Subject: Long-flight toy quadcopter for next year's range

Hello,

We sell radio-controlled toys through two large toy chains. They tell us the same thing every season: children come home after seven minutes with an empty battery. We want a toy quadcopter with propeller guards that hovers for 30 minutes on one charge. We plan 40,000 a year.

It must fly on our existing spare packs: one lithium polymer cell, 3.7 V, 2,000 mAh, 10 A, 10 x 30.5 x 67 mm, 39 g, with two 45 mm leads and a two-pole plug. At 14 W in hover, one pack lasts half an hour, so please treat 14 W as the target. A child must be able to change the pack by hand, without a tool. The craft answers to our 2.4 GHz handset, at 50 m or more in the open.

Ready to fly, it may weigh 170 g at most, because it will come down near people. It ships in our flat gift box, 360 x 360 x 80 mm inside, and the cushioning has to fit in there too. Handset and charger have their own box.

It will be flown in living rooms and, on calm days, in gardens. It has to survive falls from 1 m onto a wooden floor, and landings in grass and dust. Parents should be able to replace propellers and guards with a small screwdriver. At dusk the pilot must see which end is the front. A rotor that is held fast must stop by itself. EN 71-1 and EN 62115 apply.

The chains reopen our prices every year, and we cannot pass increases on. The craft with its pack should therefore cost no more than 15 euros ex works, and we would like to see where that can fall later. How and where it is made is up to you.

Please send us a proposal.

Kind regards,
Product management, flying toys

## Design

**What half an hour leaves to spend**

1. **Energy and loads.** The pack holds 3.7 V x 2.0 Ah = 7.4 Wh, which lasts 31.7 minutes at 14 W. I estimate that 14 W carries 128 g, so that is my mass budget. The pieces as sized add up to about 146 g, so the rotors must lift 0.146 x 9.81 = 1.43 N in hover. A fall from 1 m brings the same number in joules, 1.43 J. Stopped over 10 mm, that is 143 N on average, or 36 N a leg if it lands flat.

   Two packs would fly longer, but 146 + 39 = 185 g breaks the 170 g limit. One pack it is.

2. **Large, slow rotors.** The air takes at least T^1.5 / √(2ρA). Four 136 mm propellers need 4.6 W for 1.43 N. Four 65 mm ones, which a small motor could turn directly, need 9.6 W. With the same gaps, 154 mm propellers would just fill the 360 mm box and leave nothing for cushioning. At 136 mm the craft measures 323 mm over its guards, which leaves 18 mm a side. The rotor axes stand 112.5 mm from the middle, and neighbours are 159 mm apart.

**Drive: cheap motors, geared down**

3. **Motor.** Brushless motors would last longer, but each needs a three-phase driver. The 15 euro aim decides for brushed coreless motors, 8.5 x 20 mm, with one transistor each. Hover asks about 4.6 mN m of each rotor. Through 69 : 11 teeth at 90 %, and at 0.6 mN m an ampere, that is 4.6 / (6.27 x 0.9 x 0.6) = 1.36 A, or about 1.55 A with idle losses. Full throttle on a half-spent pack takes about 2.2 A and turns the rotors at 5,950 rpm. Lift grows with speed squared from 4,900 rpm in hover: 1.43 x (5,950 / 4,900)² = 2.1 N, or 0.53 N a rotor. All these speeds and currents are estimates to be tested.

4. **One carrier fixes the mesh.** The gears have module 0.3, 12 mm between centres and 0.08 mm of backlash. If one shell held the motor and the other the rotor, the shells' scatter of 0.3 mm would use that up. One ABS moulding therefore holds the motor and both bearings. The motor stands upright, pinion down. Its winding loses 1.55² x 0.33 = 0.8 W in hover, so the hood over it is open toward the rotor. Full throttle makes that 2.2² x 0.33 = 1.6 W, so the can's temperature in its ABS cup has to be measured.

5. **Rotor shaft.** A 3 mm stainless shaft runs in two 3 x 6 x 2 ball bearings, 16.1 mm apart between centres. Lift goes from the propeller's cross screw into the shaft, then through the wheel's hub and a thrust washer to the lower bearing, the carrier and the shell. The tooth force at the current limit is 7.8 mN m / 10.35 mm = 0.75 N.

**Keeping blades off walls and dirt out of gears**

6. **Guards as arcs.** Full rings of 82 mm radius would collide, since the axes are only 159 mm apart. Each guard is an arc of about 96 degrees on the outer corner, in PP, which bends and springs back. Its inner face clears the blade tips by 11.5 mm, measured in plan. Its top lies 6 to 7 mm below the blade tips, out of their way. Two pegs and one sprung hook on the pod hold it.

7. **Legs that close the gearboxes.** A separate skid and four gear covers would be more pieces. Here each PA6 leg carries the cover of its own wheel. Two lugs hook over beads on the pod, and one screw goes into the carrier. The lowest point of the body, the door's hinge, stays 12.5 mm off the ground.

**A body wrapped round the pack**

8. **Pack from the tail.** A pack under the canopy would put the flight board in its way. Instead it lies low in a bay under the board and slides in from the tail. The bay gives its 10 mm thickness at least 11 mm to swell in. A door forms the rear floor and end wall. It swings down 116 degrees on two screws and snaps shut with a sprung tongue, so no tool is needed. The craft is held in the hand for this, because the door swings below the feet.

9. **Two shells.** Upper and lower shell are ABS with a 0.9 mm skin, parted at z = 35.3. Eighteen screws from below close them. Only the four bosses at the arms' roots stand in sockets. The others rest on flat seats, so scatter between the pods does not jam the joint.

10. **Board, leads and lamps.** The 32 x 44 mm board sits on four rubber grommets, which are meant to keep rotor vibration from its inertial sensor; a test flight must show how well. The aerial is a wire inside the nose, about a quarter wave long at 2.4 GHz. Each arm carries a 26 AWG motor pair and a 32 AWG lamp pair in clips, with keyed plugs at the board. The arm lamps are green in front and red behind, and a white lamp sits in the nose. The controller limits each motor to 2.5 A. Four at that limit would draw 10 A, which the pack can give, but the plug I assume for it is rated for 9 A, so the controller also holds the pack's current to 9 A. It stops all four when one rotor is blocked. If it fails, a blocked motor draws 3.7 / (0.33 + 0.14) = 7.9 A, so each motor has a fast 3 A fuse on the flight board.

**Making, at 40,000 a year**

- This volume pays for steel injection moulds for every plastic piece; guards, legs, carriers, wheels, pinions and lenses run at 160,000.
- Shells: bosses and ribs have about 0.7 degrees of draft. Window edges and hooks lean 3 degrees where the mould halves shut on each other.
- Lower shell and door: one slide and two side cores each. Leg: one slide.
- Propellers: PP, in two mirrored forms.
- Wheels in acetal, pinions in PA6, both pressed onto knurls.
- Shafts: headed, knurled, cross-drilled and tapped, then ground.
- Flight board and lamp boards: FR4, etched and fitted with their parts in panels. Foam pieces: die cut, self-adhesive.
- Bought: motors, bearings, washers, screws, grommets, spacers, switch, nose lamp and connectors.

**Assembly**

1. Press pinions onto motors and wheels onto shafts; press bearings and motor into each carrier.
2. Lay the front cushion, lenses, lamp boards and drives into the lower shell.
3. Lay in the finished board, hang the battery socket in the tail and screw the board down.
4. Drop in the nose lamp, plug in the leads and press them into their clips.
5. Fit the button, close the shells and drive eighteen screws.
6. Push the shafts up through the bearings, hook on the legs and screw them.
7. Snap on the guards; fit and screw the propellers.
8. Stick the second cushion on the pack, slide it in, plug it in and hang the door.

For service, one screw frees a propeller or a leg, and a screwdriver tip bends the guard's hook back. With leg and propeller both off, the shaft drops out.

**Check against the brief**

- *30 minutes:* missed. 7.4 Wh / 16.5 W = 27 minutes to empty, about 25 with a reserve.
- *14 W in hover:* missed, at about 16.5 W. The 18 g over budget is the cause, and the first thing to work on. The shells, legs and carriers must lose it, plus what safer guards add, though their walls are only about 1 mm thick now. If they can't, will you accept a shorter flight? Brushless motors would cost more, and whether they save the missing 2.5 W has to be tested first.
- *170 g:* met as drawn, at about 146 g by estimate. Safer guards must stay within the 24 g left, which has to be checked.
- *Box:* met for the craft, at 323 x 323 x 69 mm. The cushioning gets 18 mm a side, but only 11 mm in height, above and below together. Drops of the packed box must show whether that protects it.
- *Your pack, changed by hand:* to be tested. The pack fits and the door needs no tool, but a child's finger has to free the latch. The socket is drawn for a keyed plug of 2.0 mm pitch: is that what your packs have? Your spare packs also need a foam cushion stuck on their backs, or they can rattle. Four self-adhesive cushions for them should come with the craft, but aren't in its parts list yet.
- *Your handset, 50 m range:* to be tested. I need the handset's radio protocol from you first.
- *1 m fall, grass and dust:* to be tested. A landing on one leg is the hard case, and the leg's strength has to be worked out for the whole 143 N. The bearings are open; if dust harms them, shielded ones, 2.5 mm wide, need deeper seats.
- *Home repair:* met for propellers as drawn, with one screw each. To be tested for guards, since their ABS hook strains about 2 % at each change. Once the guards are closed rings, the screwdriver must reach the propeller's screw under them, so that change has to be tested too.
- *Front visible at dusk:* to be tested.
- *Blocked rotor stops:* to be tested. It rests on the controller, and on the fuses if that fails. A 3 A fuse carries the 2.2 A of full throttle, and sees 7.9 / 3 = 2.6 times its rating when the rotor is blocked. Whether it then opens before the winding overheats has to be tested, on a nearly empty pack too.
- *EN 71-1, EN 62115:* missed as drawn. The guards cover only the outer corners, so a finger or a pole can reach the blades between them and from above. Each guard must become a closed ring round its rotor, level with the blades but no higher than the hub. Its radius, weight and stiffness have to be worked out. From above the blades stay open, as on most toys of this kind, so their blow on a finger has to be tested, and the instructions warn of it. All else in both standards is still to be tested.
- *15 euros:* not costed. Brushed motors, legs that double as covers and snap-on guards serve it. Quotes must settle it before release. Later savings can be sought in the eighteen closing screws and eight ball bearings.

Other weak spots: full lift is only about 1.47 times the weight (less with closed rings), brush life is unproven, and the motor plugs run at their 2.5 A rating when a motor is at its limit. The pack's plug runs at its steady rating of 9 A at full throttle, and the controller's limit there costs a little lift on a fresh pack. Before release, motors must be run until their brushes fail, and the plugs' heating measured.

**Bare blades, and 18 g too many**

The closed rings and the lighter shells, legs and carriers are not in the model that follows. The rings hold up its release, and so do the quotes, the tests named above and your answers on flying time, plug and radio protocol.

design.py (build123d, millimetres) builds the pieces and their assembly, and ends with product, the parts list, where each made piece names the folder of its shop programs. Part 1 of 2:

FILE: design.py
"""Long-flight toy quadcopter: two moulded shells, four geared coreless drives, loop guards. The nose points to -y."""
import functools
import math

from build123d import *


# ---- Airframe
ARM = 112.5  # middle to rotor axis
ARM_ANGLES = (225, 315, 45, 135)  # front right, front left, rear left, rear right
BLADE_ANGLES = (181, 300, 326, 311)
SENSE = (1, -1, 1, -1)  # 1: anticlockwise from above
SEAM = 35.3  # the shells meet at this height
WALL, SKIN = 1.0, 0.9  # floors and towers; canopy, bay, arms and drums
RIB = 0.9
DRAFT = 0.7  # degrees, on bosses and ribs
SHUT_OFF = 3  # degrees: the hoods' window edges and webs, the hooks and the lands over the beads lean, since the mould's halves shut along them
INSIDE_R = 0.5  # in the corners between walls
PLAY = 0.1  # between mouldings

# Fuselage: y, half width at the seam, lean of the flank; then the centre lines of canopy and belly as y, z
PLAN = [(-54, 8.5, 4), (-44, 12.6, 7), (-28, 18.5, 9.5), (-10, 21.2, 7.5), (8, 22, 6.5), (26, 21.9, 5.5), (44, 19.9, 4), (58, 17, 3)]
CANOPY = [(-48, SEAM), (-46.5, 40.5), (-41, 45.8), (-28, 51.2), (-12, 54.4), (5, 55.5), (22, 54.3), (37, 49.8), (48, 42.5), (52, SEAM)]
BELLY = [(-48, SEAM), (-47.2, 32), (-44.6, 29.2), (-38, 26), (-24, 23), (0, 22), (24, 23), (38, 26.4), (46, 30.4), (50.6, 33), (52, SEAM)]
CROWN_X = 24  # this far from the middle, nose and tail lie back and the canopy is flatter by:
CROWN_NOSE, CROWN_TAIL, CROWN_TOP = 9, 7, 0.21
CREASE_R = 1.2
PAST = 0.2  # lofts run this far past the seam and are trimmed there

# Arms: place from the rotor axis outward, half width at the seam, crest, lean of the lower side
ARM_ROWS = [(-100, 11, 50, 2.5), (-82, 8.4, 45.8, 2.4), (-62, 6.7, 42.9, 2.1), (-42, 5.8, 41.4, 1.5), (-27, 5.5, 41.2, 1), (-18, 6, 41.4, 0.6), (-13, 7, 41.5, 0.4), (-8, 8.7, 41.6, 0.4)]
ARM_FLOOR = 29.3
ARM_BLEND, ARM_EDGE = 3.5, 1.2
KEY_US, KEY_L, KEY_H, KEY_REACH, KEY_PLAY = (-62, -42), 3.2, 1.3, 2, 0.4  # keys across the seam line the halves up and take their shear

# Pods
DRUM_R, DRUM_TOP, DRUM_EDGE, DRUM_TAPER = 12.9, 42.3, 1.3, 0.15
TOWER_R, TOWER_TAPER, TOWER_SHOULDER = 5.35, 0.2, 52
LIP_R, LIP_BORE_R, TOWER_TOP = 4.3, 3.05, 53
SLEEVE_R, CHANNEL_R, CHANNEL_U = 5.35, 2.5, -17.1  # the leads run down the channel
SLEEVE_TOP, SLEEVE_SLANT = 53, 5  # over the motor's axis; degrees
WINDOW_U, WINDOW_SILL, WEB_W, WEB_TOP = -11.1, 42.8, 1.2, 50.5  # the window at its sill, the web at its top
TOOTH_VS = (-3.3, -1.45, 1.45, 3.3)  # ribs under the hood's roof, over the can's rim
HOOK_U, HOOK_W, HOOK_T, HOOK_TOP, HOOK_BARB = 7.8, 4.2, 1.2, 47.3, 1  # the width at its top
HOOK_ROOT, HOOK_GAP = 37, 1  # the hook springs from the floor of a well in the drum
HOOK_ROOT_W = HOOK_W + 2 * (HOOK_TOP - HOOK_ROOT) * math.tan(math.radians(SHUT_OFF))
CLIP_ANGLE, CLIP_W, BEAD_R, BEAD_TOP = 45, 2.4, 13.5, 30.6
GEAR_ROOM_R, PINION_ROOM_R = 11.3, 3

# Battery bay
BAY_W, BAY_FRONT, BAY_REAR, BAY_BOTTOM, BAY_TAPER, BAY_CORNER, BAY_EDGE = 34, -29, 45, 16.5, 0.3, 3, 1.8
BAY_FLARE = 0.01  # a millimetre of length: the draft of the slide that forms the bay
CELL = (30.5, 67, 10)  # lithium polymer size 103065 with its protection board
CELL_Z, CELL_END = 17.75, 40.6
CUSHION = (26, 7, 2)  # foam on the front wall and on the cell's back, squeezed by the shut door and the rear ledges
LEDGE_TOP, LEDGE_X, LEDGE_W = 30.7, 8.4, 5.6  # ledges over the cell, which carry the board
CEILING = [(-17.2, 28.75), (-12.4, 28.8), (-11.4, 28.95), (21.2, 29.25), (23, 29.8), (48, 30.05)]  # y, z of all that overhangs the cell: lead-ins, and room to swell by a tenth
SOCKET_AT, SOCKET, SOCKET_EAR, PLUG_L = (-11, 42.9, 30.1), (6.2, 3.4, 6.5), 1, 4  # the socket hangs in the tail, mouth down, above the cell's way

# Battery door: the rear of the bay's floor with its end wall, hinged on two screws in lugs under the bay
HINGE_Y, HINGE_Z, HINGE_X, HINGE_LUG_R, HINGE_LUG_T, HINGE_RIB_T = 12.5, 14.5, 15.6, 2, 3.4, 1.2
DOOR_Y = HINGE_Y + HINGE_LUG_R  # the fixed floor ends here
HINGE_SEAT = HINGE_X + HINGE_LUG_R * math.tan(math.radians(DRAFT))  # of the screw's head, on the lug's drafted side
DOOR_T, DOOR_GAP, DOOR_TOP, DOOR_OPEN = 1.2, 0.2, 29.8, 116
DOOR_LEAN = 0.01  # a millimetre of height: the draft of the end wall
KNUCKLE_R, KNUCKLE_W, KNUCKLE_L = 1.85, 3, 11
SILL_TOP, SILL_RIB_X, DOOR_PAD = 21.3, 8.5, (5, 9)  # the sill holds the cell's end, the pads its underside
LATCH_W, LATCH_ROOT, LATCH_SLOT, LATCH_FLEX = 12, 18.1, 1, 6
BARB_W, BARB_DEEP, GRIP_W, GRIP_PROUD = 7, 0.9, 1.2, 0.9
CATCH_Y, CATCH_Z, CATCH_SEAT = BAY_REAR + DOOR_T + 0.25, 34, 1.4
LATCH_TOP, RAMP_LAND = 36, 0.3  # tongue and catch have ramps of 45 degrees, so long that the door's swing leads the tongue's tip onto the catch's ramp

# Screws and bosses
SCREW_D, PILOT_D, FREE_D, HEAD_ROOM_D, BOSS_D = 1.7, 1.35, 1.9, 4, 3.4
POD_SCREW_L, SHELL_SCREW_L, LONG_SCREW_L = 5, 6, 8
HEAD_SEAT, CUP_FLOOR, CUP_DEEP = 31.2, 1.1, 1
SPIGOT_PLAY, SHELL_HOLE_D = 0.3, 2.1  # the shells' sizes scatter by 0.3 from pod to pod, so only the bosses at the arms' roots stand in sockets
POD_SEAT, POD_HEAD_ROOM_D = 31.7, 3.7  # under the guard's pegs, clear above the gear
ARM_BOSSES = ((-70, 41.8), (-29, 39.6))  # place along the arm, top of the pilot hole
NOSE_BOSS = (8, -38, 42.5)
LEG_SCREW_U, LEG_SEAT = -20.3, 28.2

# Leads
MOTOR_LEAD_D, LAMP_LEAD_D, CELL_LEAD_D = 0.8, 0.55, 1.2  # 26, 32 and 22 AWG
LEAD_Z, LEAD_GRIP = 34.3, 0.1  # in the arms they lie below the seam, in slots so much narrower than a pair
OUTER_CLIP, INNER_CLIP = (-34.3, 3.3), (-57.3, 3.6)  # place along the arm, and across it
FORK_U, FORK_L, FORK_TOP = -17.6, 2, 39.5  # on the carrier, at the foot of the hood's channel
SLACK_X = 11  # the cell's leads lie in a loop behind it, beside the door's tongue, which gives the hand slack at the plug

# Drive
MODULE, PINION_TEETH, GEAR_TEETH, SHIFT, BACKLASH, PRESSURE, DEDENDUM = 0.3, 11, 69, 0.3, 0.04, 20, 1.4
MOTOR_U = -MODULE * (PINION_TEETH + GEAR_TEETH) / 2
MOTOR_D, MOTOR_L, MOTOR_SHAFT_D, MOTOR_SHAFT_OUT = 8.5, 20, 1, 4.5  # coreless size 8520
CARRIER_Z = ARM_FLOOR + WALL
MOTOR_Z = CARRIER_Z + WALL
MOTOR_TOP = MOTOR_Z + MOTOR_L
PINION_Z = MOTOR_Z - MOTOR_SHAFT_OUT  # pressed on flush with the shaft's end
PINION_L, PINION_HUB_L, PINION_HUB_D, PINION_BORE = 3.8, 1.1, 2.2, 0.98
GEAR_Z, GEAR_FACE, GEAR_WEB, GEAR_RIM_R, GEAR_HUB_D, GEAR_BORE, GEAR_HOLES, GEAR_HOLE_D = 28, 1.5, 0.9, 8.9, 5, 2.95, 6, 4.2
BEARING = (3, 6, 2)  # MR63, open
INNER_RING_D, OUTER_RING_BORE, BALL_CIRCLE_D, BALL_D = 4.2, 5.1, 4.6, 0.8
LOWER_BEARING_Z, TUBE_TOP = 33, 51.1
TUBE_R, TUBE_BORE_D, SEAT_D = 4.05, 5.4, 5.94
RING_R, RING_H, CUP_H, CUP_BORE_D, CUP_GRIP, CUP_HOLE_D, TAIL_H = 11.75, 2.5, 7.3, 8.42, 2, 5, 5.2  # the cup's bore is drafted above its grip
WASHER_T, END_FLOAT = 0.2, 0.3
GEAR_TOP = LOWER_BEARING_Z - WASHER_T - END_FLOAT
SHAFT_D, SHAFT_L, SHAFT_CHAMFER, KNURL_L = 3, 31, 0.3, 4
JOURNAL_D = SHAFT_D - 0.02  # a slip fit in the bearings
FLAT_AT, FLAT_Z = 1.1, 53.5  # the flat turns the hub's hole onto the shaft's, and drives it
CROSS_Z, CROSS_D, CROSS_PITCH, CROSS_SEAT, CROSS_L, CROSS_HEAD_D, CROSS_HEAD_H = 56.5, 1.6, 0.35, 2.2, 3, 2.4, 0.55  # M1.6, JCIS 10-70

# Propeller rows: radius, leading edge y and z, trailing edge y and z, thickness, camber
BLADE_HUB = [(0, 3.1, 66.4, -3.1, 66.4, 3, 0), (4.5, 4.1, 68.3, -4.1, 64.2, 2, 0.4)]
BLADE_ROOT = [BLADE_HUB[-1], (9.5, 4.7, 68.6, -8.2, 62.8, 1.4, 0.9), (15, 5, 68.5, -12.6, 61.4, 1.15, 1.2)]
BLADE = [BLADE_ROOT[-1], (42, 5.7, 67.2, -9.2, 62.7, 0.95, 1), (69, 6.1, 65.7, -5.5, 63.7, 0.8, 0.6)]
BLADE_EDGE, PROP_R, TIP_R, TIP_RAKE = 0.7, 68, 4.5, 1.5
HUB_D, HUB_BORE, HUB_CORE_TOP = 5.4, 3.04, 67
HUB_TOP, HUB_GATE_D = 69, 1.2  # the crown rises half a millimetre to its gate

# Guard
GUARD_R, GUARD_ANGLE, GUARD_BAR, GUARD_CORNER, GUARD_EDGE = 82, 48, 2.5, 8, 0.7
SPOKE_ROOT_W, SPOKE_TIP_W = 4, 3
ROOT_R, ROOT_H, ROOT_LEDGE_W = 8.1, 3.5, 6
GUARD_SWEEP = [(DRUM_R + 1, DRUM_TOP + ROOT_H / 2, ROOT_H), (27, 44.5, 3.3), (42, 46.4, 3.2), (57, 49.3, 3.1), (72, 52.9, 2.9), (86, 56.4, 2.7)]  # radius, middle height, depth
PEG_R, PEG_ANGLE, PEG_D, PEG_L = 10, 38, 3.3, 5
CRUSH_R, CRUSH = 0.4, 0.04  # crush ribs: their radius, and how far they are flattened

# Leg with gear cover: rows of height, open edge, outer face, half widths at both
COVER_Z, COVER_T, COVER_TAIL_R, COVER_STEP_U = 26.6, 0.9, 3.2, -16
LEG_ROWS = [(0, -1.3, 3.9, 3.2, 2.3), (17, 1.9, 9, 4.15, 3), (COVER_Z, 3.7, 10.4, 4.7, 3.2)]
LEG_WALL, LUG_W, LUG_T, LUG_TOP, LUG_BARB = 0.9, 4.6, 0.75, 32, 0.5
PAD_U, PAD_R, PAD_T, PAD_SLANT, POCKET_D, POCKET_Z = 1.4, 9.7, 1.1, 0.6, 4, 26.4  # the dished pad at the leg's root, the pocket for the pinion's hub
PIP_D, PIP_GAP = 1.8, 0.15  # under the shaft: it holds it at its height while the propeller is off

# Button, eye and lamps
BUTTON_Y, BUTTON_D, BUTTON_TOP, BUTTON_TRAVEL = 3, 11, 56.2, 0.25
BEZEL_D, BEZEL_TOP = 12.9, 55.6
BUTTON_FLANGE_Z, BUTTON_FLANGE_D, STEM_D, STEM_GRIP, BUTTON_PLAY = 51.5, 13, 5.4, 3, 0.4
EYE_D, EYE_BACK, EYE_RIM, EYE_T = 10.4, -44.6, 2.1, 3
EAR_X, EAR_H, EAR_T = 7, 2.4, 1.3
LAMP_D, LAMP_L, LAMP_TIP = 5, 8.6, -48.5  # 5 mm LED
LENS_U, LENS, LENS_PROUD, LENS_FLANGE, LENS_PEG_X, LENS_PEG_D = -46, (14, 4.4), 0.6, (19, 5.8), 7.5, 1.3
LENS_WALL = 1.15
LAMP_BOARD, LAMP_BOARD_CORNER, LAMP_HOLE_D, LAMP_PAD_X = (19, 5.6, 0.8), 0.5, 1.5, 4.6
LAMP_BOARD_Z = CARRIER_Z + WALL

# Flight board
BOARD, BOARD_CORNER = (32, 44, 0.8), 2
BOARD_HOLES, BOARD_HOLE_D = (22.4, 34.4), 4
GROMMET_D, GROMMET_BORE, GROMMET_FLANGE = 6.5, 2.5, 1.2
BOARD_Z = SEAM + GROMMET_FLANGE
BOARD_TOP = BOARD_Z + BOARD[2]
SPACER, GROMMET_SQUEEZE = (2.5, 0.3, 4, 3.8), 0.3  # tubular rivet DIN 7340: tube, wall, length, flange
SPACER_Z = BOARD_TOP + GROMMET_FLANGE - GROMMET_SQUEEZE
SWITCH_W, SWITCH_BODY_H, SWITCH_H, SWITCH_KNOB_D = 6, 3.5, 13, 3.5
MOTOR_SOCKET, LAMP_SOCKET, BOARD_PITCH, BOARD_PLUG_L = (4.15, 3.4, 3.6), (4.25, 3.2, 4.2), 1.25, 1.7  # Hirose DF13 and Molex PicoBlade, 2 poles
SOCKET_X, MOTOR_SOCKET_Y, LAMP_SOCKET_Y = 13.4, 11, 5.75
CORNERS = ((-1, -1), (1, -1), (1, 1), (-1, 1))  # in the order of the rotors
MOTOR_SOCKETS = [(sx * SOCKET_X, sy * MOTOR_SOCKET_Y) for sx, sy in CORNERS]
LAMP_SOCKETS = [*((sx * SOCKET_X, sy * LAMP_SOCKET_Y) for sx, sy in CORNERS), (SOCKET_X, 0)]  # the last is the head lamp's
CELL_PADS, AERIAL_PAD = ((-2.2, 19.6), (2.2, 19.6)), (6.2, -20.4)
FOAM_AT, FOAM_D, FOAM_WINDOW_D, FOAM_T, FOAM_CORNER = (-8.8, 0), 9.3, 3.3, 2, 0.5

MOULD_HALF = 108  # the shells' rooms are drawn out to the edge of the mould
ON_BASE = (Align.CENTER, Align.CENTER, Align.MIN)
PODS = [Rot(0, 0, a) * Pos(ARM, 0, 0) for a in ARM_ANGLES]  # x points outward
INWARD = [-sx * sy for sx, sy in CORNERS]  # the side of each arm that looks toward the body's waist
PEGS = [Rot(0, 0, s * PEG_ANGLE) * Pos(PEG_R, 0, 0) for s in (-1, 1)]
BOARD_POSTS = [(sx * BOARD_HOLES[0] / 2, BUTTON_Y + sy * BOARD_HOLES[1] / 2) for sx in (-1, 1) for sy in (-1, 1)]
SHELL_BOSSES = [(*tuple((pod * Pos(u, 0, 0)).position)[:2], top) for pod in PODS for u, top in ARM_BOSSES] + [(s * NOSE_BOSS[0], *NOSE_BOSS[1:]) for s in (-1, 1)]
SPIGOTS = [pod * Pos(ARM_BOSSES[0][0], 0, 0) for pod in PODS]


# ---- Features that many pieces use
def turned(*profile):
    """A round body about z from corners (radius, z) or (radius, z, edge radius)."""
    with BuildPart() as body:
        with BuildSketch(Plane.XZ) as section:
            with BuildLine():
                Polyline(*[p[:2] for p in profile], close=True)
            make_face()
            for r, z, edge in (p for p in profile if len(p) > 2):
                fillet(section.vertices().sort_by_distance((r, z, 0))[0], edge)
        revolve(axis=Axis.Z)
    return body.part


def post(d, z0, z1, draft=DRAFT):
    """A drafted round post, d across at z0, that grows toward z1."""
    return turned((0, z0), (d / 2, z0), (d / 2 + abs(z1 - z0) * math.tan(math.radians(draft)), z1), (0, z1))


def rib(x0, x1, y0, y1, z0, z1, draft=DRAFT):
    """A drafted block, of the given outline at z0, that grows toward z1."""
    grow = 2 * abs(z1 - z0) * math.tan(math.radians(draft))
    with BuildPart() as block:
        for z, more in ((z0, 0), (z1, grow)):
            with BuildSketch(Plane.XY.offset(z)):
                with Locations(((x0 + x1) / 2, (y0 + y1) / 2)):
                    Rectangle(abs(x1 - x0) + more, abs(y1 - y0) + more)
        loft()
    return block.part


def bar(width, *profile, plane=Plane.XZ):
    """A profile of corners (x, z), width wide about y = 0; or on another plane."""
    with BuildPart() as block:
        with BuildSketch(plane):
            with BuildLine():
                Polyline(*profile, close=True)
            make_face()
        extrude(amount=width / 2, both=True)
    return block.part


def crush_ribs(r, count, z0, z1):
    """Drafted beads on a circle, whose lower ends are pointed."""
    bead = turned((0, z0), (CRUSH_R / 2, z0), (CRUSH_R, z0 + 1), (CRUSH_R + (z1 - z0 - 1) / 100, z1), (0, z1))
    return [Pos(*polar(r, 360 * k / count)) * bead for k in range(count)]


def inset(points, by):
    """The points of a curve, moved to its right."""
    curve = Edge.make_spline([Vector(*p) for p in points])
    ways = [curve.tangent_at(Vector(*p)) for p in points]
    return [(p[0] + by * t.Y, p[1] - by * t.X) for p, t in zip(points, ways)]


def teardrop(r0, x0, r1, x1):
    """Two circles on the x axis (x1 < x0), joined by their tangents."""
    c = (r1 - r0) / (x0 - x1)
    s = math.sqrt(1 - c * c)
    a, b = (x0 + r0 * c, r0 * s), (x1 + r1 * c, r1 * s)
    with BuildSketch() as outline:
        with BuildLine():
            ThreePointArc(a, (x0 + r0, 0), (a[0], -a[1]))
            Line((a[0], -a[1]), (b[0], -b[1]))
            ThreePointArc((b[0], -b[1]), (x1 - r1, 0), b)
            Line(b, a)
        make_face()
    return outline.sketch


def polar(r, degrees):
    return r * math.cos(math.radians(degrees)), r * math.sin(math.radians(degrees))


# ---- The skin. side: 1 above the seam, -1 below; wall: 0 for the outside, else the wall round the room inside
def flanks(side, wall):
    with BuildPart() as body:
        for rise, share in ((0, 0), (12, 0.4), (24, 1)) if side > 0 else ((-3, -0.08), (9, 0.24)):
            edge = inset([(half - lean * share, y) for y, half, lean in PLAN], -1.04 * wall)
            with BuildSketch(Plane.XY.offset(SEAM + side * rise)):
                with BuildLine():
                    Spline(*edge)
                    Spline(*[(-x, y) for x, y in edge])
                    for x, y in (edge[0], edge[-1]):
                        Line((x, y), (-x, y))
                make_face()
        loft()
    return body.part


def crown(side, wall):
    profile, flatter = (CANOPY, CROWN_TOP) if side > 0 else (BELLY, 0)
    nose, tail = profile[0][0], profile[-1][0]
    spacing = [0]
    for a, b in zip(profile, profile[1:]):
        spacing.append(spacing[-1] + math.dist(a, b))
    with BuildPart() as body:
        for x, k in ((-CROWN_X, 1), (0, 0), (CROWN_X, 1)):
            line = [(y + k * (CROWN_NOSE * (tail - y) - CROWN_TAIL * (y - nose)) / (tail - nose), SEAM + (z - SEAM) * (1 - k * flatter)) for y, z in profile]
            line = inset(line, side * wall * (1 + 0.12 * k))
            line = [(line[0][0], SEAM - side * PAST), *line[1:-1], (line[-1][0], SEAM - side * PAST)]
            with BuildSketch(Plane.YZ.offset(x)):
                with BuildLine():
                    add(Edge.make_spline([Vector(*p) for p in line], [Vector(0.1, side), Vector(0.2, -side)], parameters=spacing, scale=False))
                    Line(line[0], line[-1])
                make_face()
        loft()
    return body.part


def arm_top(wall):
    with BuildPart() as arm:
        for u, half, crest, _ in ARM_ROWS:
            w, h = half - 1.03 * wall, crest - SEAM - 1.03 * wall
            with BuildSketch(Plane.YZ.offset(u)):
                with BuildLine():
                    rise = [(w, SEAM - PAST), (0.93 * w, SEAM + 0.7 * h), (0.3 * w, SEAM + 1.25 * h)]
                    Bezier(*rise, *[(-v, z) for v, z in reversed(rise)])
                    Line(rise[0], (-w, rise[0][1]))
                make_face()
        loft()
        split(bisect_by=Plane.XY.offset(SEAM))
    return arm.part


def arm_bottom(wall):
    with BuildPart() as arm:
        for z in (SEAM + 3, SEAM - 9):
            edge = [(u, half - 1.04 * wall - lean * (SEAM - z) / (SEAM - ARM_FLOOR)) for u, half, _, lean in ARM_ROWS]
            with BuildSketch(Plane.XY.offset(z)):
                with BuildLine():
                    Spline(*edge)
                    Spline(*[(u, -v) for u, v in edge])
                    for u, v in (edge[0], edge[-1]):
                        Line((u, v), (u, -v))
                make_face()
        loft()
    return arm.part


@functools.cache
def hull(side, wall):
    """Fuselage and arms, blended into each other."""
    with BuildPart() as body:
        add(flanks(side, wall))
        with Locations(*PODS):
            add(arm_top(wall) if side > 0 else arm_bottom(wall))
        roots = [e for e in body.edges() if e.bounding_box().size.Z > 3 and 10 < abs(e.center().X) < 30 and 5 < abs(e.center().Y) < 40]
        fillet(roots, ARM_BLEND + wall)
        if side < 0:
            split(bisect_by=Plane.XY.offset(SEAM), keep=Keep.BOTTOM)
            split(bisect_by=Plane.XY.offset(CARRIER_Z if wall else ARM_FLOOR))
            fillet([e for e in body.faces().sort_by(Axis.Z)[0].edges() if e.geom_type != GeomType.LINE and e.length > 1], INSIDE_R if wall else ARM_EDGE)
        with BuildPart(mode=Mode.SUBTRACT):
            with Locations((0, 0, SEAM + side * 15)):
                Box(2 * CROWN_X - 3.5 + 2.5 * side, 130, 30)
            add(crown(side, wall), mode=Mode.SUBTRACT)
        if side > 0:
            fillet(body.faces().sort_by(Axis.Z)[-1].edges().filter_by(lambda e: e.bounding_box().size.Z > 1), INSIDE_R if wall else CREASE_R)
    return body.part


def sleeve(wall):
    """The hood over a motor, with the channel for its leads."""
    taper = 0.25
    with BuildPart() as hood:
        for z, less in ((SEAM + 1, wall), (SLEEVE_TOP + 2, wall + taper)):
            with BuildSketch(Plane.XY.offset(z)):
                add(teardrop(SLEEVE_R + taper - less, MOTOR_U, CHANNEL_R + taper - less, CHANNEL_U))
        loft()
        slant = math.radians(SLEEVE_SLANT)
        split(bisect_by=Plane((MOTOR_U, 0, SLEEVE_TOP - wall), z_dir=(math.sin(slant), 0, math.cos(slant))), keep=Keep.BOTTOM)
        if not wall:
            fillet(hood.faces().sort_by(Axis.Z)[-1].edges(), 0.7)
            with BuildPart(mode=Mode.SUBTRACT):  # the hood is open toward the tower, which cools the can
                add(rib(WINDOW_U, 0, -SLEEVE_R - 1, SLEEVE_R + 1, WINDOW_SILL, SLEEVE_TOP + 2, SHUT_OFF))
                with Locations((MOTOR_U, 0, 0)):
                    add(post(MOTOR_D + 0.2, WINDOW_SILL, MOTOR_TOP - 0.4, -SHUT_OFF), mode=Mode.SUBTRACT)
        else:
            add([rib(CHANNEL_U - CHANNEL_R, WINDOW_U + 0.1, v - RIB / 2, v + RIB / 2, MOTOR_TOP + PLAY, SLEEVE_TOP + 1) for v in TOOTH_VS], mode=Mode.SUBTRACT)
    return hood.part


def pod_top():
    barb, back, side = DRUM_TOP + ROOT_H + PLAY / 2, HOOK_U - HOOK_T, HOOK_ROOT_W / 2 + HOOK_GAP
    with BuildPart() as pod:
        add(turned((0, SEAM), (DRUM_R, SEAM), (DRUM_R - DRUM_TAPER, DRUM_TOP, DRUM_EDGE), (TOWER_R, DRUM_TOP, 0.3), (TOWER_R - TOWER_TAPER, TOWER_SHOULDER, 0.6),
                   (LIP_R, TOWER_SHOULDER), (LIP_R - 0.05, TOWER_TOP, 0.3), (0, TOWER_TOP)))
        add(sleeve(0))
        add(rib(MOTOR_U + MOTOR_D / 2 - 1, -TOWER_R + 0.5, -WEB_W / 2, WEB_W / 2, WEB_TOP, DRUM_TOP - 0.5, SHUT_OFF))
        with BuildPart(mode=Mode.SUBTRACT):  # the hook's well, whose outer end is open to the drum
            add(rib(back - HOOK_GAP - 0.1, DRUM_R, -side, side, HOOK_ROOT, DRUM_TOP + 0.7))
            split(bisect_by=Plane(Pos(HOOK_U + HOOK_BARB, 0, DRUM_TOP) * Rot(0, SHUT_OFF - 90, 0)))
        with BuildPart():  # the hook that holds the guard's root down
            add(bar(HOOK_ROOT_W + 1, (back - 0.1, HOOK_ROOT - 0.3), (HOOK_U + HOOK_BARB + 0.55, HOOK_ROOT - 0.3), (HOOK_U + HOOK_BARB, barb), (HOOK_U + HOOK_BARB, barb + 0.4),
                    (HOOK_U + 0.1, HOOK_TOP), (back + 0.1, HOOK_TOP)))
            add(rib(0, DRUM_R, -HOOK_W / 2, HOOK_W / 2, HOOK_TOP, HOOK_ROOT - 1, SHUT_OFF), mode=Mode.INTERSECT)
    return pod.part


def pod_top_room():
    back, side = HOOK_U - HOOK_T - HOOK_GAP - WALL, HOOK_ROOT_W / 2 + HOOK_GAP + WALL
    with BuildPart() as room:
        add(turned((0, SEAM), (DRUM_R - SKIN, SEAM), (DRUM_R - DRUM_TAPER - SKIN, DRUM_TOP - SKIN, 0.5), (TOWER_R - WALL, DRUM_TOP - SKIN, 1), (TOWER_R - TOWER_TAPER - WALL, TUBE_TOP),
                   (LIP_BORE_R, TUBE_TOP), (LIP_BORE_R - 0.05, TOWER_TOP + 1), (0, TOWER_TOP + 1)))
        add(sleeve(SKIN))
        add(rib(back, HOOK_U + 0.2, -side, side, HOOK_ROOT - 1.2, DRUM_TOP - 0.5), mode=Mode.SUBTRACT)  # the well, whose sides keep its floor from tipping
        add(rib(HOOK_U, HOOK_U + HOOK_BARB + 0.3, -HOOK_ROOT_W / 2 - 0.1, HOOK_ROOT_W / 2 + 0.1, DRUM_TOP + ROOT_H + PLAY / 2, HOOK_ROOT - 1.5, 0.55))  # frees the hook's barb
    return room.part


def key_places():
    """On both walls of every arm, at the seam: x runs along the wall, and y points in from its outside."""
    slopes = [(u, half, math.degrees(math.atan2(after[1] - before[1], after[0] - before[0]))) for before, (u, half, *_), after in zip(ARM_ROWS, ARM_ROWS[1:], ARM_ROWS[2:]) if u in KEY_US]
    return [pod * Pos(u, s * half) * Rot(0, 0, s * slope + 90 + s * 90) for pod in PODS for u, half, slope in slopes for s in (-1, 1)]


def seam_keys():
    """They rise from the lower shell along the upper one's wall, between its stops."""
    with BuildPart() as key:
        for z, length, wall, reach in ((SEAM, KEY_L, SKIN + 0.15, KEY_REACH), (SEAM + KEY_H, KEY_L - 0.3, SKIN + 0.55, KEY_REACH - 0.03)):
            with BuildSketch(Plane.XY.offset(z)):
                with Locations((0, (wall + reach) / 2)):
                    Rectangle(length, reach - wall)
        loft()
    return [place * key.part for place in key_places()]


def eye_hole():
    with BuildPart() as hole:
        with BuildSketch(Plane.XZ.offset(-EYE_BACK - 2)):
            with Locations((0, SEAM)):
                Circle(EYE_D / 2 + PLAY / 2)
        extrude(amount=8)
    return hole.part


def eye_seats(side):
    """Notched ribs that hold the eye by its ears, and a rib behind the lamp, between its legs."""
    x0, x1, lamp_back = EYE_D / 2 + 0.5, EYE_D / 2 + 0.5 + RIB, LAMP_TIP + LAMP_L + PLAY
    for_ears = [r for s in (-1, 1) for r in (rib(s * x0, s * x1, EYE_BACK + PLAY, EYE_BACK + 2.5, SEAM + side * PLAY, SEAM + side * 12),
                                             rib(s * x0, s * x1, EYE_BACK - 4, EYE_BACK + 1, SEAM + side * (EAR_H / 2 + PLAY), SEAM + side * 12))]
    return [*for_ears, rib(-RIB / 2, RIB / 2, lamp_back, lamp_back + 2.5, SEAM + side * PLAY, SEAM + side * 13)]


@functools.cache
def upper_skin():
    with BuildPart() as skin:
        add(hull(1, 0))
        with Locations(*PODS):
            add(pod_top())
        with Locations((0, BUTTON_Y)):
            add(post(BEZEL_D, BEZEL_TOP, BEZEL_TOP - 1, 20))
        with Locations(*PODS), Locations(*PEGS):  # holes for the guard's pegs
            r, floor = (PEG_D + PLAY) / 2, DRUM_TOP - PEG_L - 0.2
            add(turned((0, floor), (r - 0.05, floor), (r, DRUM_TOP - 0.3), (r + 0.25, DRUM_TOP), (0, DRUM_TOP)), mode=Mode.SUBTRACT)
    return skin.part


def boss(seat, top, *above):
    """For a screw whose head bears at seat, with a pilot hole up to top; its foot stands on a cup of the lower shell."""
    foot = seat + CUP_FLOOR
    return turned((0, top), (PILOT_D / 2 - 0.05, top), (PILOT_D / 2, foot + 0.3), (FREE_D / 2, foot), (BOSS_D / 2 - 0.25, foot), (BOSS_D / 2, foot + 0.25), *above, (0, above[-1][1]))


@functools.cache
def upper_fittings():
    """What hangs from the roof."""
    roof, peg_floor, peg_wall = BUTTON_TOP + 1, DRUM_TOP - PEG_L - 0.2, (PEG_D + PLAY) / 2 + RIB
    bosses = [Pos(x, y) * boss(HEAD_SEAT, top, (BOSS_D / 2 + 0.25, top + 9)) for x, y, top in SHELL_BOSSES]
    peg_boss = boss(POD_SEAT, peg_floor + 0.2, (BOSS_D / 2 + 0.05, peg_floor - WALL), (peg_wall, peg_floor - WALL), (peg_wall + 0.07, DRUM_TOP - 0.5))
    lamp_posts = [pod * rib(LENS_U - 1.5, LENS_U + 1.5, -RIB / 2, RIB / 2, LAMP_BOARD_Z + LAMP_BOARD[2], DRUM_TOP) for pod in PODS]
    key_stops = [place * rib(s * (KEY_L + KEY_PLAY) / 2, s * ((KEY_L + KEY_PLAY) / 2 + RIB), SKIN / 2, KEY_REACH, SEAM + PLAY, SEAM + 6) for place in key_places() for s in (-1, 1)]
    ear_in, ear_out = SOCKET[0] / 2 + 0.2, SOCKET[0] / 2 + 0.2 + RIB
    ear_ribs = [Pos(*SOCKET_AT[:2]) * rib(s * ear_in, s * ear_out, -SOCKET[1] / 2, SOCKET[1] / 2, SEAM + SOCKET_EAR + PLAY / 2, roof) for s in (-1, 1)]
    collar = Pos(0, BUTTON_Y) * post(BUTTON_D + 0.3 + 2 * WALL, BUTTON_FLANGE_Z + BUTTON_PLAY, roof)
    return [*bosses, *(pod * peg * peg_boss for pod in PODS for peg in PEGS), *lamp_posts, *key_stops, *ear_ribs, collar, *eye_seats(1)]


@functools.cache
def upper_room():
    with BuildPart() as room:
        add(hull(1, SKIN))
        with Locations(*PODS):
            add(pod_top_room())
        add(rib(-MOULD_HALF - 2, MOULD_HALF + 2, -MOULD_HALF - 2, MOULD_HALF + 2, SEAM, SEAM - 20, 0))
        add(eye_hole())
        add(upper_fittings(), mode=Mode.SUBTRACT)
        with Locations((0, BUTTON_Y)):
            add(post(BUTTON_D + 0.3, BUTTON_TOP + 1, BUTTON_FLANGE_Z - 1))
            add(post(BUTTON_D + 0.3, BUTTON_FLANGE_Z + BUTTON_PLAY + 0.6, BUTTON_FLANGE_Z, 35))
    return room.part


def make_upper_shell():
    with BuildPart() as shell:
        add(upper_skin())
        add(rib(-MOULD_HALF, MOULD_HALF, -MOULD_HALF, MOULD_HALF, SEAM, SEAM - 10, 0))  # stock for the bosses that reach past the seam
        add(upper_room(), mode=Mode.SUBTRACT)
    return shell.part


def bay_half(y, z):
    """Half the bay's outside width."""
    return BAY_W / 2 + BAY_FLARE * (y - BAY_FRONT) - BAY_TAPER * (SEAM - z) / (SEAM - BAY_BOTTOM)


def bay_plan(y0, y1, z, wall):
    return [(s * (bay_half(y, z) - wall), y) for s, y in ((-1, y0), (1, y0), (1, y1), (-1, y1))]


def bay(wall):
    """Inside, only as far as the front ledges: the tunnel goes on from there."""
    with BuildPart() as box:
        for z, lean in ((CELL_Z if wall else BAY_BOTTOM, BAY_TAPER), (SEAM - 0.5, 0)):
            with BuildSketch(Plane.XY.offset(z)) as plan:
                Polygon(*bay_plan(BAY_FRONT + lean + wall, CEILING[0][0] + 1 if wall else BAY_REAR, z, 1.05 * wall), align=None)
                fillet(plan.vertices().group_by(Axis.Y)[0], BAY_CORNER - wall)
        loft()
        fillet(box.faces().sort_by(Axis.Z)[0].edges().sort_by(Axis.Y)[:-1], BAY_EDGE - wall)
    return box.part


def tunnel(rear):
    """The cell's way, which widens toward the tail, and the opening in its floor that the door shuts."""
    front, floor_end = CEILING[0][0], BAY_BOTTOM + 0.5
    with BuildPart() as way:
        for y in (front, rear):
            with BuildSketch(Plane.XZ.offset(-y)) as section:
                levels = (CELL_Z - 0.03 - BAY_FLARE * (y - front), SEAM - 0.5)
                Polygon(*[(s * (bay_half(y, levels[k]) - SKIN), levels[k]) for s, k in ((-1, 0), (1, 0), (1, 1), (-1, 1))], align=None)
                fillet(section.vertices().group_by(Axis.Y)[0], BAY_EDGE - SKIN)
        loft()
        with BuildSketch(Plane.XY.offset(BAY_BOTTOM - 1)):
            Polygon(*bay_plan(DOOR_Y, rear, BAY_BOTTOM, SKIN - 0.05), align=None)
        extrude(amount=3.5)
        add(bar(2 * (bay_half(DOOR_Y, BAY_BOTTOM) - BAY_EDGE), (DOOR_Y, floor_end), (DOOR_Y, CELL_Z + 0.25), (DOOR_Y - 2.5, CELL_Z + 0.25), plane=Plane.YZ))  # lead-in
    return way.part


def under_ceiling(rear):
    return bar(2 * BAY_W, *CEILING, (rear, CEILING[-1][1] + BAY_FLARE * (rear - CEILING[-1][0])), (rear, BAY_BOTTOM - 2), (CEILING[0][0], BAY_BOTTOM - 2), plane=Plane.YZ)


def hinge_lugs():
    """Two lugs, and the rib between them that stops the open door; the shell is gated on its pad."""
    front, bottom = HINGE_Y - HINGE_LUG_R, HINGE_Z - HINGE_LUG_R
    with BuildPart() as lugs:
        with BuildSketch(Plane.YZ) as side:
            Polygon((front - HINGE_RIB_T - 0.06, BAY_BOTTOM + 0.6), (front - HINGE_RIB_T, bottom), (DOOR_Y - 0.06, bottom), (DOOR_Y, BAY_BOTTOM + 0.6), align=None)
            fillet(side.vertices().group_by(Axis.Y)[0].sort_by(Axis.X)[-1], HINGE_LUG_R)
        extrude(amount=HINGE_X + 1, both=True)
        add(rib(-HINGE_X, HINGE_X, 0, 2 * DOOR_Y, bottom - 0.1, CELL_Z), mode=Mode.INTERSECT)
        add(rib(HINGE_LUG_T - HINGE_X, HINGE_X - HINGE_LUG_T, front, 2 * DOOR_Y, CELL_Z, bottom - 0.1), mode=Mode.SUBTRACT)
        with Locations((0, front - HINGE_RIB_T / 2)):
            add(post(BOSS_D, bottom, BAY_BOTTOM + 0.6))
    return lugs.part


def hinge_pilot(side, reach):
    """The hole in a lug, drawn on outward."""
    x = HINGE_SEAT
    return Pos(0, HINGE_Y, HINGE_Z) * Rot(0, side * 90, 0) * turned((0, x - HINGE_LUG_T - 0.3), (PILOT_D / 2 - 0.03, x - HINGE_LUG_T - 0.3), (PILOT_D / 2 + 0.02, x - 0.3), (FREE_D / 2, x), (FREE_D / 2, reach), (0, reach))


def bead_wedge(*profile):
    """A profile of corners (radius, z), as wide as a bead up to the bead's top, and widening from there to the seam."""
    half = CLIP_W / 2
    side = [(half, ARM_FLOOR), (half, BEAD_TOP), (half + (SEAM - BEAD_TOP) * math.tan(math.radians(SHUT_OFF)), SEAM)]
    with BuildPart() as wedge:
        add(bar(2 * CLIP_W, *profile))
        add(bar(4 * DRUM_R, *side, *[(-v, z) for v, z in reversed(side)], plane=Plane.YZ), mode=Mode.INTERSECT)
    return wedge.part


def pod_bottom():
    with BuildPart() as pod:
        add(turned((0, SEAM), (DRUM_R, SEAM), (DRUM_R - DRUM_TAPER, ARM_FLOOR), (0, ARM_FLOOR)))
        with PolarLocations(0, 2, -CLIP_ANGLE, 4 * CLIP_ANGLE):  # beads for the leg's lugs
            add(bead_wedge((DRUM_R - 0.5, ARM_FLOOR), (DRUM_R, ARM_FLOOR), (BEAD_R, BEAD_TOP - 0.4), (BEAD_R, BEAD_TOP), (DRUM_R + 0.1, BEAD_TOP), (DRUM_R + 0.04, SEAM), (DRUM_R - 0.5, SEAM)))
    return pod.part


def pod_bottom_room():
    """The drum's inside and the openings in the arm's floor."""
    with BuildPart() as room:
        add(turned((0, SEAM), (DRUM_R - SKIN, SEAM), (DRUM_R - DRUM_TAPER - SKIN, CARRIER_Z), (0, CARRIER_Z)))
        for u, d in ((MOTOR_U, 2 * PINION_ROOM_R), (LEG_SCREW_U, FREE_D)):
            with Locations((u, 0)):
                add(post(d, ARM_FLOOR - 1, CARRIER_Z + 1))
        with BuildSketch(Plane.XY.offset(ARM_FLOOR - 1)):
            with Locations((LENS_U, 0)):
                SlotOverall(LENS[0] + PLAY, LENS[1] + PLAY)
        extrude(amount=WALL + 1.2)
    return room.part


@functools.cache
def lower_skin():
    with BuildPart() as skin:
        add(hull(-1, 0))
        add(bay(0))
        fillet([e for e in skin.edges(Select.NEW) if abs(e.center().Z - ARM_FLOOR) < 0.01], INSIDE_R)  # the bay's root
        add(hinge_lugs())
        with Locations(*PODS):
            add(pod_bottom())
            add(post(2 * GEAR_ROOM_R, CARRIER_Z, ARM_FLOOR - 1), mode=Mode.SUBTRACT)  # the gear comes in through here
            with Locations(*PEGS):
                add(post(POD_HEAD_ROOM_D, POD_SEAT, ARM_FLOOR - 1), mode=Mode.SUBTRACT)
        with Locations(*[p[:2] for p in SHELL_BOSSES]):  # wells for the screw heads
            add(post(HEAD_ROOM_D, HEAD_SEAT, BAY_BOTTOM + 7), mode=Mode.SUBTRACT)
        lip = CATCH_Z - RAMP_LAND
        add(bar(LATCH_W + LATCH_SLOT, (CATCH_Y, lip), (CATCH_Y - 0.2, DOOR_TOP), (CATCH_Y + lip - DOOR_TOP, DOOR_TOP), plane=Plane.YZ), mode=Mode.SUBTRACT)  # lead-in for the door's tongue
    return skin.part


def cup(seat, head_room_d, bottom):
    """Round a screw's head; the foot of a boss stands on it."""
    return post(head_room_d + 2 * RIB, seat + CUP_FLOOR, bottom, 1)


def spigot_socket():
    """A rim on a cup, with a lead-in, which takes the foot of a boss and so sets the shells to each other."""
    r, bore, foot = HEAD_ROOM_D / 2 + RIB, (BOSS_D + SPIGOT_PLAY) / 2, HEAD_SEAT + CUP_FLOOR
    top = foot + CUP_DEEP
    return turned((bore, foot), (r, foot), (r - 0.02, top), (bore + 0.3, top), (bore + 0.02, top - 0.3))


def lead_slot(d, u, v, length, floor, top):
    """Grips a pair of leads side by side."""
    half = d - LEAD_GRIP / 2
    side = [(half - (top - floor) / 100, floor), (half, top - 0.3), (half + 0.25, top), (half + 0.25, top + 1)]
    return Pos(u, v) * bar(length + 1, *side, *[(-y, z) for y, z in reversed(side)], plane=Plane.YZ)


def lead_clip(u, v, d):
    with BuildPart() as clip:
        add(rib(u - RIB / 2, u + RIB / 2, v - math.copysign(d + RIB, v), math.copysign(8, v), SEAM - PLAY, ARM_FLOOR))
        add(lead_slot(d, u, v, RIB, LEAD_Z - d / 2, SEAM - PLAY), mode=Mode.SUBTRACT)
    return clip.part


def socket_holder():
    """A shaft for the battery's socket, which hangs in it by its ears. Its back is the lintel over the door."""
    (x, y, _), w, t, flank, foot = SOCKET_AT, (SOCKET[0] + PLAY) / 2 + 0.07, (SOCKET[1] + PLAY) / 2 + 0.07, BAY_W / 2 + 4, DOOR_TOP - 1
    with BuildPart() as holder:
        add([rib(s * (LATCH_W / 2 + LATCH_SLOT), s * flank, y + t, y + t + RIB, SEAM, foot) for s in (-1, 1)])
        add(rib(-flank, x + w + RIB, y - t, y - t - RIB, SEAM, foot))
        add([rib(x + s * w, x + s * (w + RIB), y - t - 0.5, y + t + 0.5, SEAM, foot) for s in (-1, 1)])
    return holder.part

@functools.cache
def lower_fittings():
    """What stands on the floor."""
    cups = [*(Pos(x, y) * cup(HEAD_SEAT, HEAD_ROOM_D, BAY_BOTTOM + 8) for x, y, _ in SHELL_BOSSES), *(pod * peg * cup(POD_SEAT, POD_HEAD_ROOM_D, CARRIER_Z - 0.3) for pod in PODS for peg in PEGS)]
    with BuildPart() as overhang:
        add([rib(math.copysign(LEDGE_X, x), math.copysign(BAY_W / 2 + 0.6, x), y - LEDGE_W / 2, y + LEDGE_W / 2, LEDGE_TOP, CEILING[0][1] - 0.5) for x, y in BOARD_POSTS])
        add(socket_holder())
        add(under_ceiling(2 * BAY_REAR), mode=Mode.SUBTRACT)
    posts = [Pos(x, y) * post(SPACER[0] + 2 * WALL, SEAM, LEDGE_TOP - 0.5) for x, y in BOARD_POSTS]
    clips = [pod * lead_clip(u, s * inward * v, d) for pod, inward in zip(PODS, INWARD) for (u, v), s, d in ((OUTER_CLIP, -1, MOTOR_LEAD_D), (INNER_CLIP, -1, MOTOR_LEAD_D), (INNER_CLIP, 1, LAMP_LEAD_D))]
    key_feet = [place * rib(-KEY_L / 2, KEY_L / 2, SKIN / 2, KEY_REACH, SEAM, ARM_FLOOR) for place in key_places()]
    face, back = CATCH_Y + 0.02, CATCH_Y + CATCH_SEAT  # the catch's back follows its lead-in, and a cheek closes each end
    catch = bar(LATCH_W + LATCH_SLOT + 2 * RIB, (face, DOOR_TOP), (face, CATCH_Z), (back, CATCH_Z), (back + CATCH_Z - DOOR_TOP, DOOR_TOP), plane=Plane.YZ)
    return [*cups, *(place * spigot_socket() for place in SPIGOTS), *overhang.solids(), *posts, *clips, *key_feet, catch, *eye_seats(-1)]


@functools.cache
def lower_room():
    spacer_r, spacer_end, pilot_end = (SPACER[0] + PLAY) / 2, SPACER_Z - SPACER[2], SPACER_Z + SPACER[1] - LONG_SCREW_L - 0.5
    with BuildPart() as room:
        add(hull(-1, SKIN))
        add(bay(SKIN))
        add(tunnel(BAY_REAR + 0.2))  # it ends in the lintel, which carries the tail's skin and so the catch
        add(rib(-LATCH_W / 2 - LATCH_SLOT, LATCH_W / 2 + LATCH_SLOT, BAY_REAR - 1, CATCH_Y + 0.02, DOOR_TOP - 1, SEAM - 0.5, 0))  # the tongue's way
        with Locations(*PODS):
            add(pod_bottom_room())
        add(eye_hole())
        add(lower_fittings(), mode=Mode.SUBTRACT)
        with Locations(*[p[:2] for p in SHELL_BOSSES], *[pod * peg for pod in PODS for peg in PEGS]):
            add(post(SHELL_HOLE_D, HEAD_SEAT - 0.5, POD_SEAT + CUP_FLOOR + 0.5))
        with Locations(*BOARD_POSTS):
            add(turned((0, pilot_end), (PILOT_D / 2 - 0.05, pilot_end), (PILOT_D / 2, spacer_end - 0.3), (FREE_D / 2, spacer_end), (spacer_r, spacer_end), (spacer_r + 0.05, SEAM), (0, SEAM)))
    return room.part


def make_lower_shell():
    with BuildPart() as shell:
        add(lower_skin())
        add(lower_room(), mode=Mode.SUBTRACT)
        add([hinge_pilot(s, HINGE_X + 1) for s in (-1, 1)], mode=Mode.SUBTRACT)
        add(seam_keys())
    return shell.part


def knuckle_hole(side, reach):
    """The hole in the door's knuckle, drawn on outward."""
    x = HINGE_X - HINGE_LUG_T - DOOR_GAP
    return Pos(0, HINGE_Y, HINGE_Z) * Rot(0, side * 90, 0) * turned((0, x - KNUCKLE_W - 0.3), (FREE_D / 2 - 0.03, x - KNUCKLE_W - 0.3), (FREE_D / 2 + 0.02, x - 0.2), (FREE_D / 2 + 0.2, x + 0.05), (FREE_D / 2 + 0.2, reach), (0, reach))


def latch_slots():
    return [rib(s * LATCH_W / 2, s * (LATCH_W / 2 + LATCH_SLOT), BAY_REAR - 1, CATCH_Y + BARB_DEEP, LATCH_ROOT, LATCH_TOP + 1, 0.55) for s in (-1, 1)]


def door_inside(z):
    """The y of the end wall's inner face, which leans back with its draft."""
    return BAY_REAR + DOOR_LEAN * (z - BAY_BOTTOM)


def door_tray():
    """The floor, and the sill with its lead-in, which is cored out between ribs to the end wall."""
    floor, front, rear, half = BAY_BOTTOM + WALL, DOOR_Y + DOOR_GAP, BAY_REAR + 0.3, bay_half(CELL_END, BAY_BOTTOM) - SKIN - DOOR_GAP - RIB - 0.1
    with BuildPart() as tray:
        for z, less in ((BAY_BOTTOM, 0), (SILL_TOP, 0.06)):
            with BuildSketch(Plane.XY.offset(z)):
                Polygon(*bay_plan(front, rear, BAY_BOTTOM, SKIN + DOOR_GAP + less), align=None)
        loft()
        with BuildSketch(Plane.YZ) as over_floor:
            Polygon((0, floor), (CELL_END - 0.02, floor), (CELL_END + 0.03, SILL_TOP - 1), (CELL_END + 0.5, SILL_TOP), (0, SILL_TOP), align=None)
            fillet(over_floor.vertices().sort_by_distance((CELL_END, floor, 0))[0], INSIDE_R)
        extrude(amount=BAY_W, both=True, mode=Mode.SUBTRACT)
        for x0, x1 in ((-half, -SILL_RIB_X - RIB / 2), (RIB / 2 - SILL_RIB_X, SILL_RIB_X - RIB / 2), (SILL_RIB_X + RIB / 2, half)):
            with BuildPart(mode=Mode.SUBTRACT) as pocket:
                add(rib(x0, x1, CELL_END + WALL + 0.05, rear, SILL_TOP, floor, -DRAFT))
                split(bisect_by=Plane((0, BAY_REAR, BAY_BOTTOM), z_dir=(0, -1, DOOR_LEAN)))
                fillet(pocket.edges().filter_by(lambda e: e.center().Z < SILL_TOP - 0.1), INSIDE_R)
    return tray.part


@functools.cache
def door_body():
    floor, barb, tip = BAY_BOTTOM + WALL, CATCH_Z + PLAY / 2, CATCH_Y + BARB_DEEP
    outside, top, ramp = door_inside(barb) + DOOR_T, LATCH_TOP, barb + RAMP_LAND
    knee = ramp + tip - outside  # the barb's ramp runs on across the tongue's whole width
    knuckle_x = HINGE_X - HINGE_LUG_T - DOOR_GAP - KNUCKLE_W / 2
    with BuildPart() as door:
        with BuildSketch(Plane.XZ.offset(-BAY_REAR)) as end:  # the end wall, which shuts on the ends of the bay's sides
            Polygon(*[(s * bay_half(BAY_REAR, z), z) for s, z in ((-1, BAY_BOTTOM), (1, BAY_BOTTOM), (1, DOOR_TOP), (-1, DOOR_TOP))], align=None)
            fillet(end.vertices().group_by(Axis.Y)[0], BAY_EDGE)
            with Locations((0, DOOR_TOP)):
                Rectangle(LATCH_W + LATCH_SLOT, top - DOOR_TOP, align=(Align.CENTER, Align.MIN))
        extrude(amount=-2 * DOOR_T)
        add(bar(2 * BAY_W, (BAY_REAR, BAY_BOTTOM), (BAY_REAR + DOOR_T - 0.5, BAY_BOTTOM), (BAY_REAR + DOOR_T, BAY_BOTTOM + 0.5), (outside, barb), (outside, knee), (tip + ramp - top, top), (door_inside(top), top), plane=Plane.YZ), mode=Mode.INTERSECT)
        add(door_tray())
        add(latch_slots(), mode=Mode.SUBTRACT)
        add(bar(BARB_W, (outside - 0.2, barb), (tip, barb), (tip, ramp), (outside, knee), (outside - 0.2, knee), plane=Plane.YZ))
        for s in (-1, 1):  # ridges for the fingertip
            with Locations((s * (LATCH_W / 2 - GRIP_W / 2 - 0.3), 0)):
                add(bar(GRIP_W, (outside - 0.3, DOOR_TOP), (outside + GRIP_PROUD, DOOR_TOP), (outside + GRIP_PROUD - 0.05, DOOR_TOP - 2), (outside - 0.3, DOOR_TOP - 5), plane=Plane.YZ))
        with Locations(*[(s * knuckle_x, CELL_END + 0.3 - DOOR_PAD[1] / 2, floor) for s in (-1, 1)]):
            Box(*DOOR_PAD, CELL_Z - floor, align=ON_BASE)
        with BuildSketch(Plane.YZ.offset(knuckle_x), Plane.YZ.offset(-knuckle_x)):
            with Locations((HINGE_Y, HINGE_Z)):
                Circle(KNUCKLE_R)
                heel = polar(KNUCKLE_R, -70)
                Polygon(heel, (KNUCKLE_L, BAY_BOTTOM - HINGE_Z), (DOOR_Y + DOOR_GAP - HINGE_Y, BAY_BOTTOM - HINGE_Z), (DOOR_Y + DOOR_GAP - HINGE_Y, KNUCKLE_R), (0, KNUCKLE_R), align=None)
        extrude(amount=KNUCKLE_W / 2, both=True)
    return door.part


def make_battery_door():
    """In its place on the craft, shut."""
    with BuildPart() as door:
        add(door_body())
        add([knuckle_hole(s, HINGE_X) for s in (-1, 1)], mode=Mode.SUBTRACT)
    return door.part


def make_power_button():
    """Its hollow stem is pushed onto the switch's knob."""
    r, top, knob = BUTTON_D / 2, BUTTON_TOP - BUTTON_FLANGE_Z, BOARD_TOP + SWITCH_H - BUTTON_FLANGE_Z
    bore, stem_end = (SWITCH_KNOB_D + PLAY) / 2, knob - STEM_GRIP
    with BuildPart() as button:
        add(turned((0, top), (r - 2.2, top), (r - 1.7, top - 0.3), (r - 1.2, top), (r - 0.08, top, 0.6), (r, 0), (BUTTON_FLANGE_D / 2, 0), (BUTTON_FLANGE_D / 2, -WALL),
                   (r - WALL, -WALL), (r - WALL - 0.1, top - 1.2, 0.4), (STEM_D / 2 + 0.1, top - 1.2, 0.4), (STEM_D / 2, stem_end),
                   (bore + 0.2, stem_end), (bore, stem_end + 0.3), (bore, knob), (bore - 0.35, knob), (bore - 0.42, top - 1.2), (0, top - 1.2)))
        add(crush_ribs(SWITCH_KNOB_D / 2 + 0.01 + CRUSH_R - CRUSH, 4, stem_end + 0.3, knob + 0.2))
    return button.part


def make_nose_eye():
    """The axis z points out of the nose; the rim's back lies on z = 0."""
    seat, bore = -(LAMP_TIP + LAMP_L - 1 - EYE_BACK), (LAMP_D + PLAY) / 2
    with BuildPart() as eye:
        add(turned((bore, EYE_T - 0.3), (LAMP_D / 2 + 0.4, EYE_T), (EYE_D / 2 - 0.04, EYE_RIM + 0.2, 0.6), (EYE_D / 2, 0), (LAMP_D / 2 + 1.1, 0), (LAMP_D / 2 + 1.03, seat),
                   (LAMP_D / 2 + 0.2, seat), (bore, seat + 0.3)))
        with BuildSketch():  # ears
            Rectangle(2 * EAR_X, EAR_H)
            Circle(EYE_D / 2 - 1, mode=Mode.SUBTRACT)
        extrude(amount=EAR_T)
    return eye.part


def make_lamp_lens():
    """The flange's underside lies on z = 0."""
    deep = WALL + LENS_PROUD
    with BuildPart() as lens:
        with BuildSketch():
            SlotOverall(*LENS)
        extrude(amount=-deep, taper=1)
        fillet(lens.edges().group_by(Axis.Z)[0], 0.6)
        with BuildSketch():
            RectangleRounded(*LENS_FLANGE, 1)
        extrude(amount=WALL)
        with Locations((-LENS_PEG_X, 0, WALL), (LENS_PEG_X, 0, WALL)):
            add(turned((0, 0), (LENS_PEG_D / 2, 0), (LENS_PEG_D / 2, 0.9), (LENS_PEG_D / 2 - 0.25, 1.2), (0, 1.2)))
        with BuildSketch(Plane.XY.offset(WALL)):
            SlotOverall(LENS[0] - 2 * LENS_WALL, LENS[1] - 2 * LENS_WALL)
        extrude(amount=LENS_WALL - WALL - deep, taper=1, mode=Mode.SUBTRACT)
    return lens.part


def make_drive_carrier():
    """Bearing tube, motor cup and spoked ring in one, so that the mesh is fixed; its underside lies on z = 0."""
    top, lower_seat, cup_r = TUBE_TOP - CARRIER_Z, LOWER_BEARING_Z + BEARING[2] - CARRIER_Z, MOTOR_D / 2 + RIB
    with BuildPart() as carrier:
        add(turned((RING_R - RIB, 0), (RING_R, 0), (RING_R - 0.04, RING_H), (RING_R - RIB + 0.04, RING_H)))
        with Locations(*PEGS):  # the ring parts round the pod's two screw cups, which clock it
            add(post(POD_HEAD_ROOM_D + 2 * RIB + 0.3, 0, RING_H), mode=Mode.SUBTRACT)
        add(post(2 * TUBE_R - 0.2, top, 0, 0.55))
        with PolarLocations(0, 4):
            add(rib(TUBE_R - 1, RING_R - 0.4, -RIB / 2, RIB / 2, RING_H - 0.2, 0))
        add(rib(MOTOR_U, -TUBE_R + 1, -RIB, RIB, CUP_H - 0.5, 0))
        add(rib(LEG_SCREW_U, MOTOR_U, -RIB / 2, RIB / 2, TAIL_H - 1, 0))
        with BuildPart():  # the fork that holds the motor's leads where the hood's channel comes down
            add(rib(FORK_U - FORK_L / 2, FORK_U + FORK_L / 2, -MOTOR_LEAD_D - RIB, MOTOR_LEAD_D + RIB, FORK_TOP - CARRIER_Z, 0))
            add(lead_slot(MOTOR_LEAD_D, FORK_U, 0, FORK_L, WALL, FORK_TOP - CARRIER_Z), mode=Mode.SUBTRACT)
        with Locations((MOTOR_U, 0)):
            add(post(2 * cup_r - 0.1, CUP_H, 0, 0.55))
            add(turned((0, 0), (CUP_HOLE_D / 2, 0), (CUP_HOLE_D / 2, WALL), (CUP_BORE_D / 2, WALL), (CUP_BORE_D / 2, WALL + CUP_GRIP), (CUP_BORE_D / 2 + 0.05, CUP_H - 0.3),
                       (CUP_BORE_D / 2 + 0.2, CUP_H), (0, CUP_H)), mode=Mode.SUBTRACT)
        with Locations((LEG_SCREW_U, 0)):
            add(post(BOSS_D + 0.2, TAIL_H, 0))
            add(turned((0, 0), (FREE_D / 2, 0), (PILOT_D / 2 + 0.03, 0.3), (PILOT_D / 2 - 0.02, TAIL_H), (0, TAIL_H)), mode=Mode.SUBTRACT)
        add(turned((0, 0), (SEAT_D / 2 + 0.3, 0), (SEAT_D / 2 + 0.1, 0.3), (SEAT_D / 2 + 0.06, lower_seat - BEARING[2] - 0.2), (SEAT_D / 2, lower_seat - BEARING[2]), (SEAT_D / 2, lower_seat),
                   (TUBE_BORE_D / 2, lower_seat), (TUBE_BORE_D / 2 - 0.14, top - BEARING[2]), (SEAT_D / 2, top - BEARING[2]), (SEAT_D / 2, top - 0.25), (SEAT_D / 2 + 0.15, top), (0, top)), mode=Mode.SUBTRACT)
    return carrier.part


def toothed(teeth, shift):
    """Involute outline with a tooth on +x."""
    pitch_r, alpha = MODULE * teeth / 2, math.radians(PRESSURE)
    base_r, tip_r, root_r = pitch_r * math.cos(alpha), pitch_r + MODULE * (1 + shift), pitch_r - MODULE * (DEDENDUM - shift)
    involute = lambda a: math.tan(a) - a
    at_pitch = (math.pi * MODULE / 2 + 2 * shift * MODULE * math.tan(alpha) - BACKLASH) / (2 * pitch_r)
    half = lambda r: math.degrees(at_pitch + involute(alpha) - involute(math.acos(min(base_r / r, 1))))
    start_r = max(base_r, root_r - 0.05)
    flank = [polar(r, half(r)) for r in (start_r, (start_r + tip_r) / 2, tip_r)]
    with BuildSketch() as tooth:
        with BuildLine():
            ThreePointArc(*flank)
            Polyline((root_r - 0.2, 0), polar(root_r - 0.1, half(start_r)), flank[0])
            Line(flank[-1], (flank[-1][0], 0))
            mirror(about=Plane.XZ)
        make_face()
    with BuildSketch() as outline:
        Circle(root_r)
        with PolarLocations(0, teeth):
            add(tooth.sketch)
    return outline.sketch


def make_main_gear():
    top, hub_r = GEAR_TOP - GEAR_Z, GEAR_HUB_D / 2
    with BuildPart() as gear:
        with BuildSketch():
            add(toothed(GEAR_TEETH, -SHIFT))
        extrude(amount=GEAR_FACE)
        add(post(2 * GEAR_RIM_R, GEAR_WEB, GEAR_FACE, 5), mode=Mode.SUBTRACT)
        add(turned((0, 0), (hub_r + 0.08, 0), (hub_r, top - 0.5), (INNER_RING_D / 2, top), (0, top)))
        with PolarLocations((GEAR_RIM_R + hub_r) / 2, GEAR_HOLES):
            Hole(GEAR_HOLE_D / 2)
        add(turned((0, 0), (GEAR_BORE / 2, 0), (GEAR_BORE / 2, top - 0.2), (GEAR_BORE / 2 + 0.15, top), (0, top)), mode=Mode.SUBTRACT)
    return gear.part
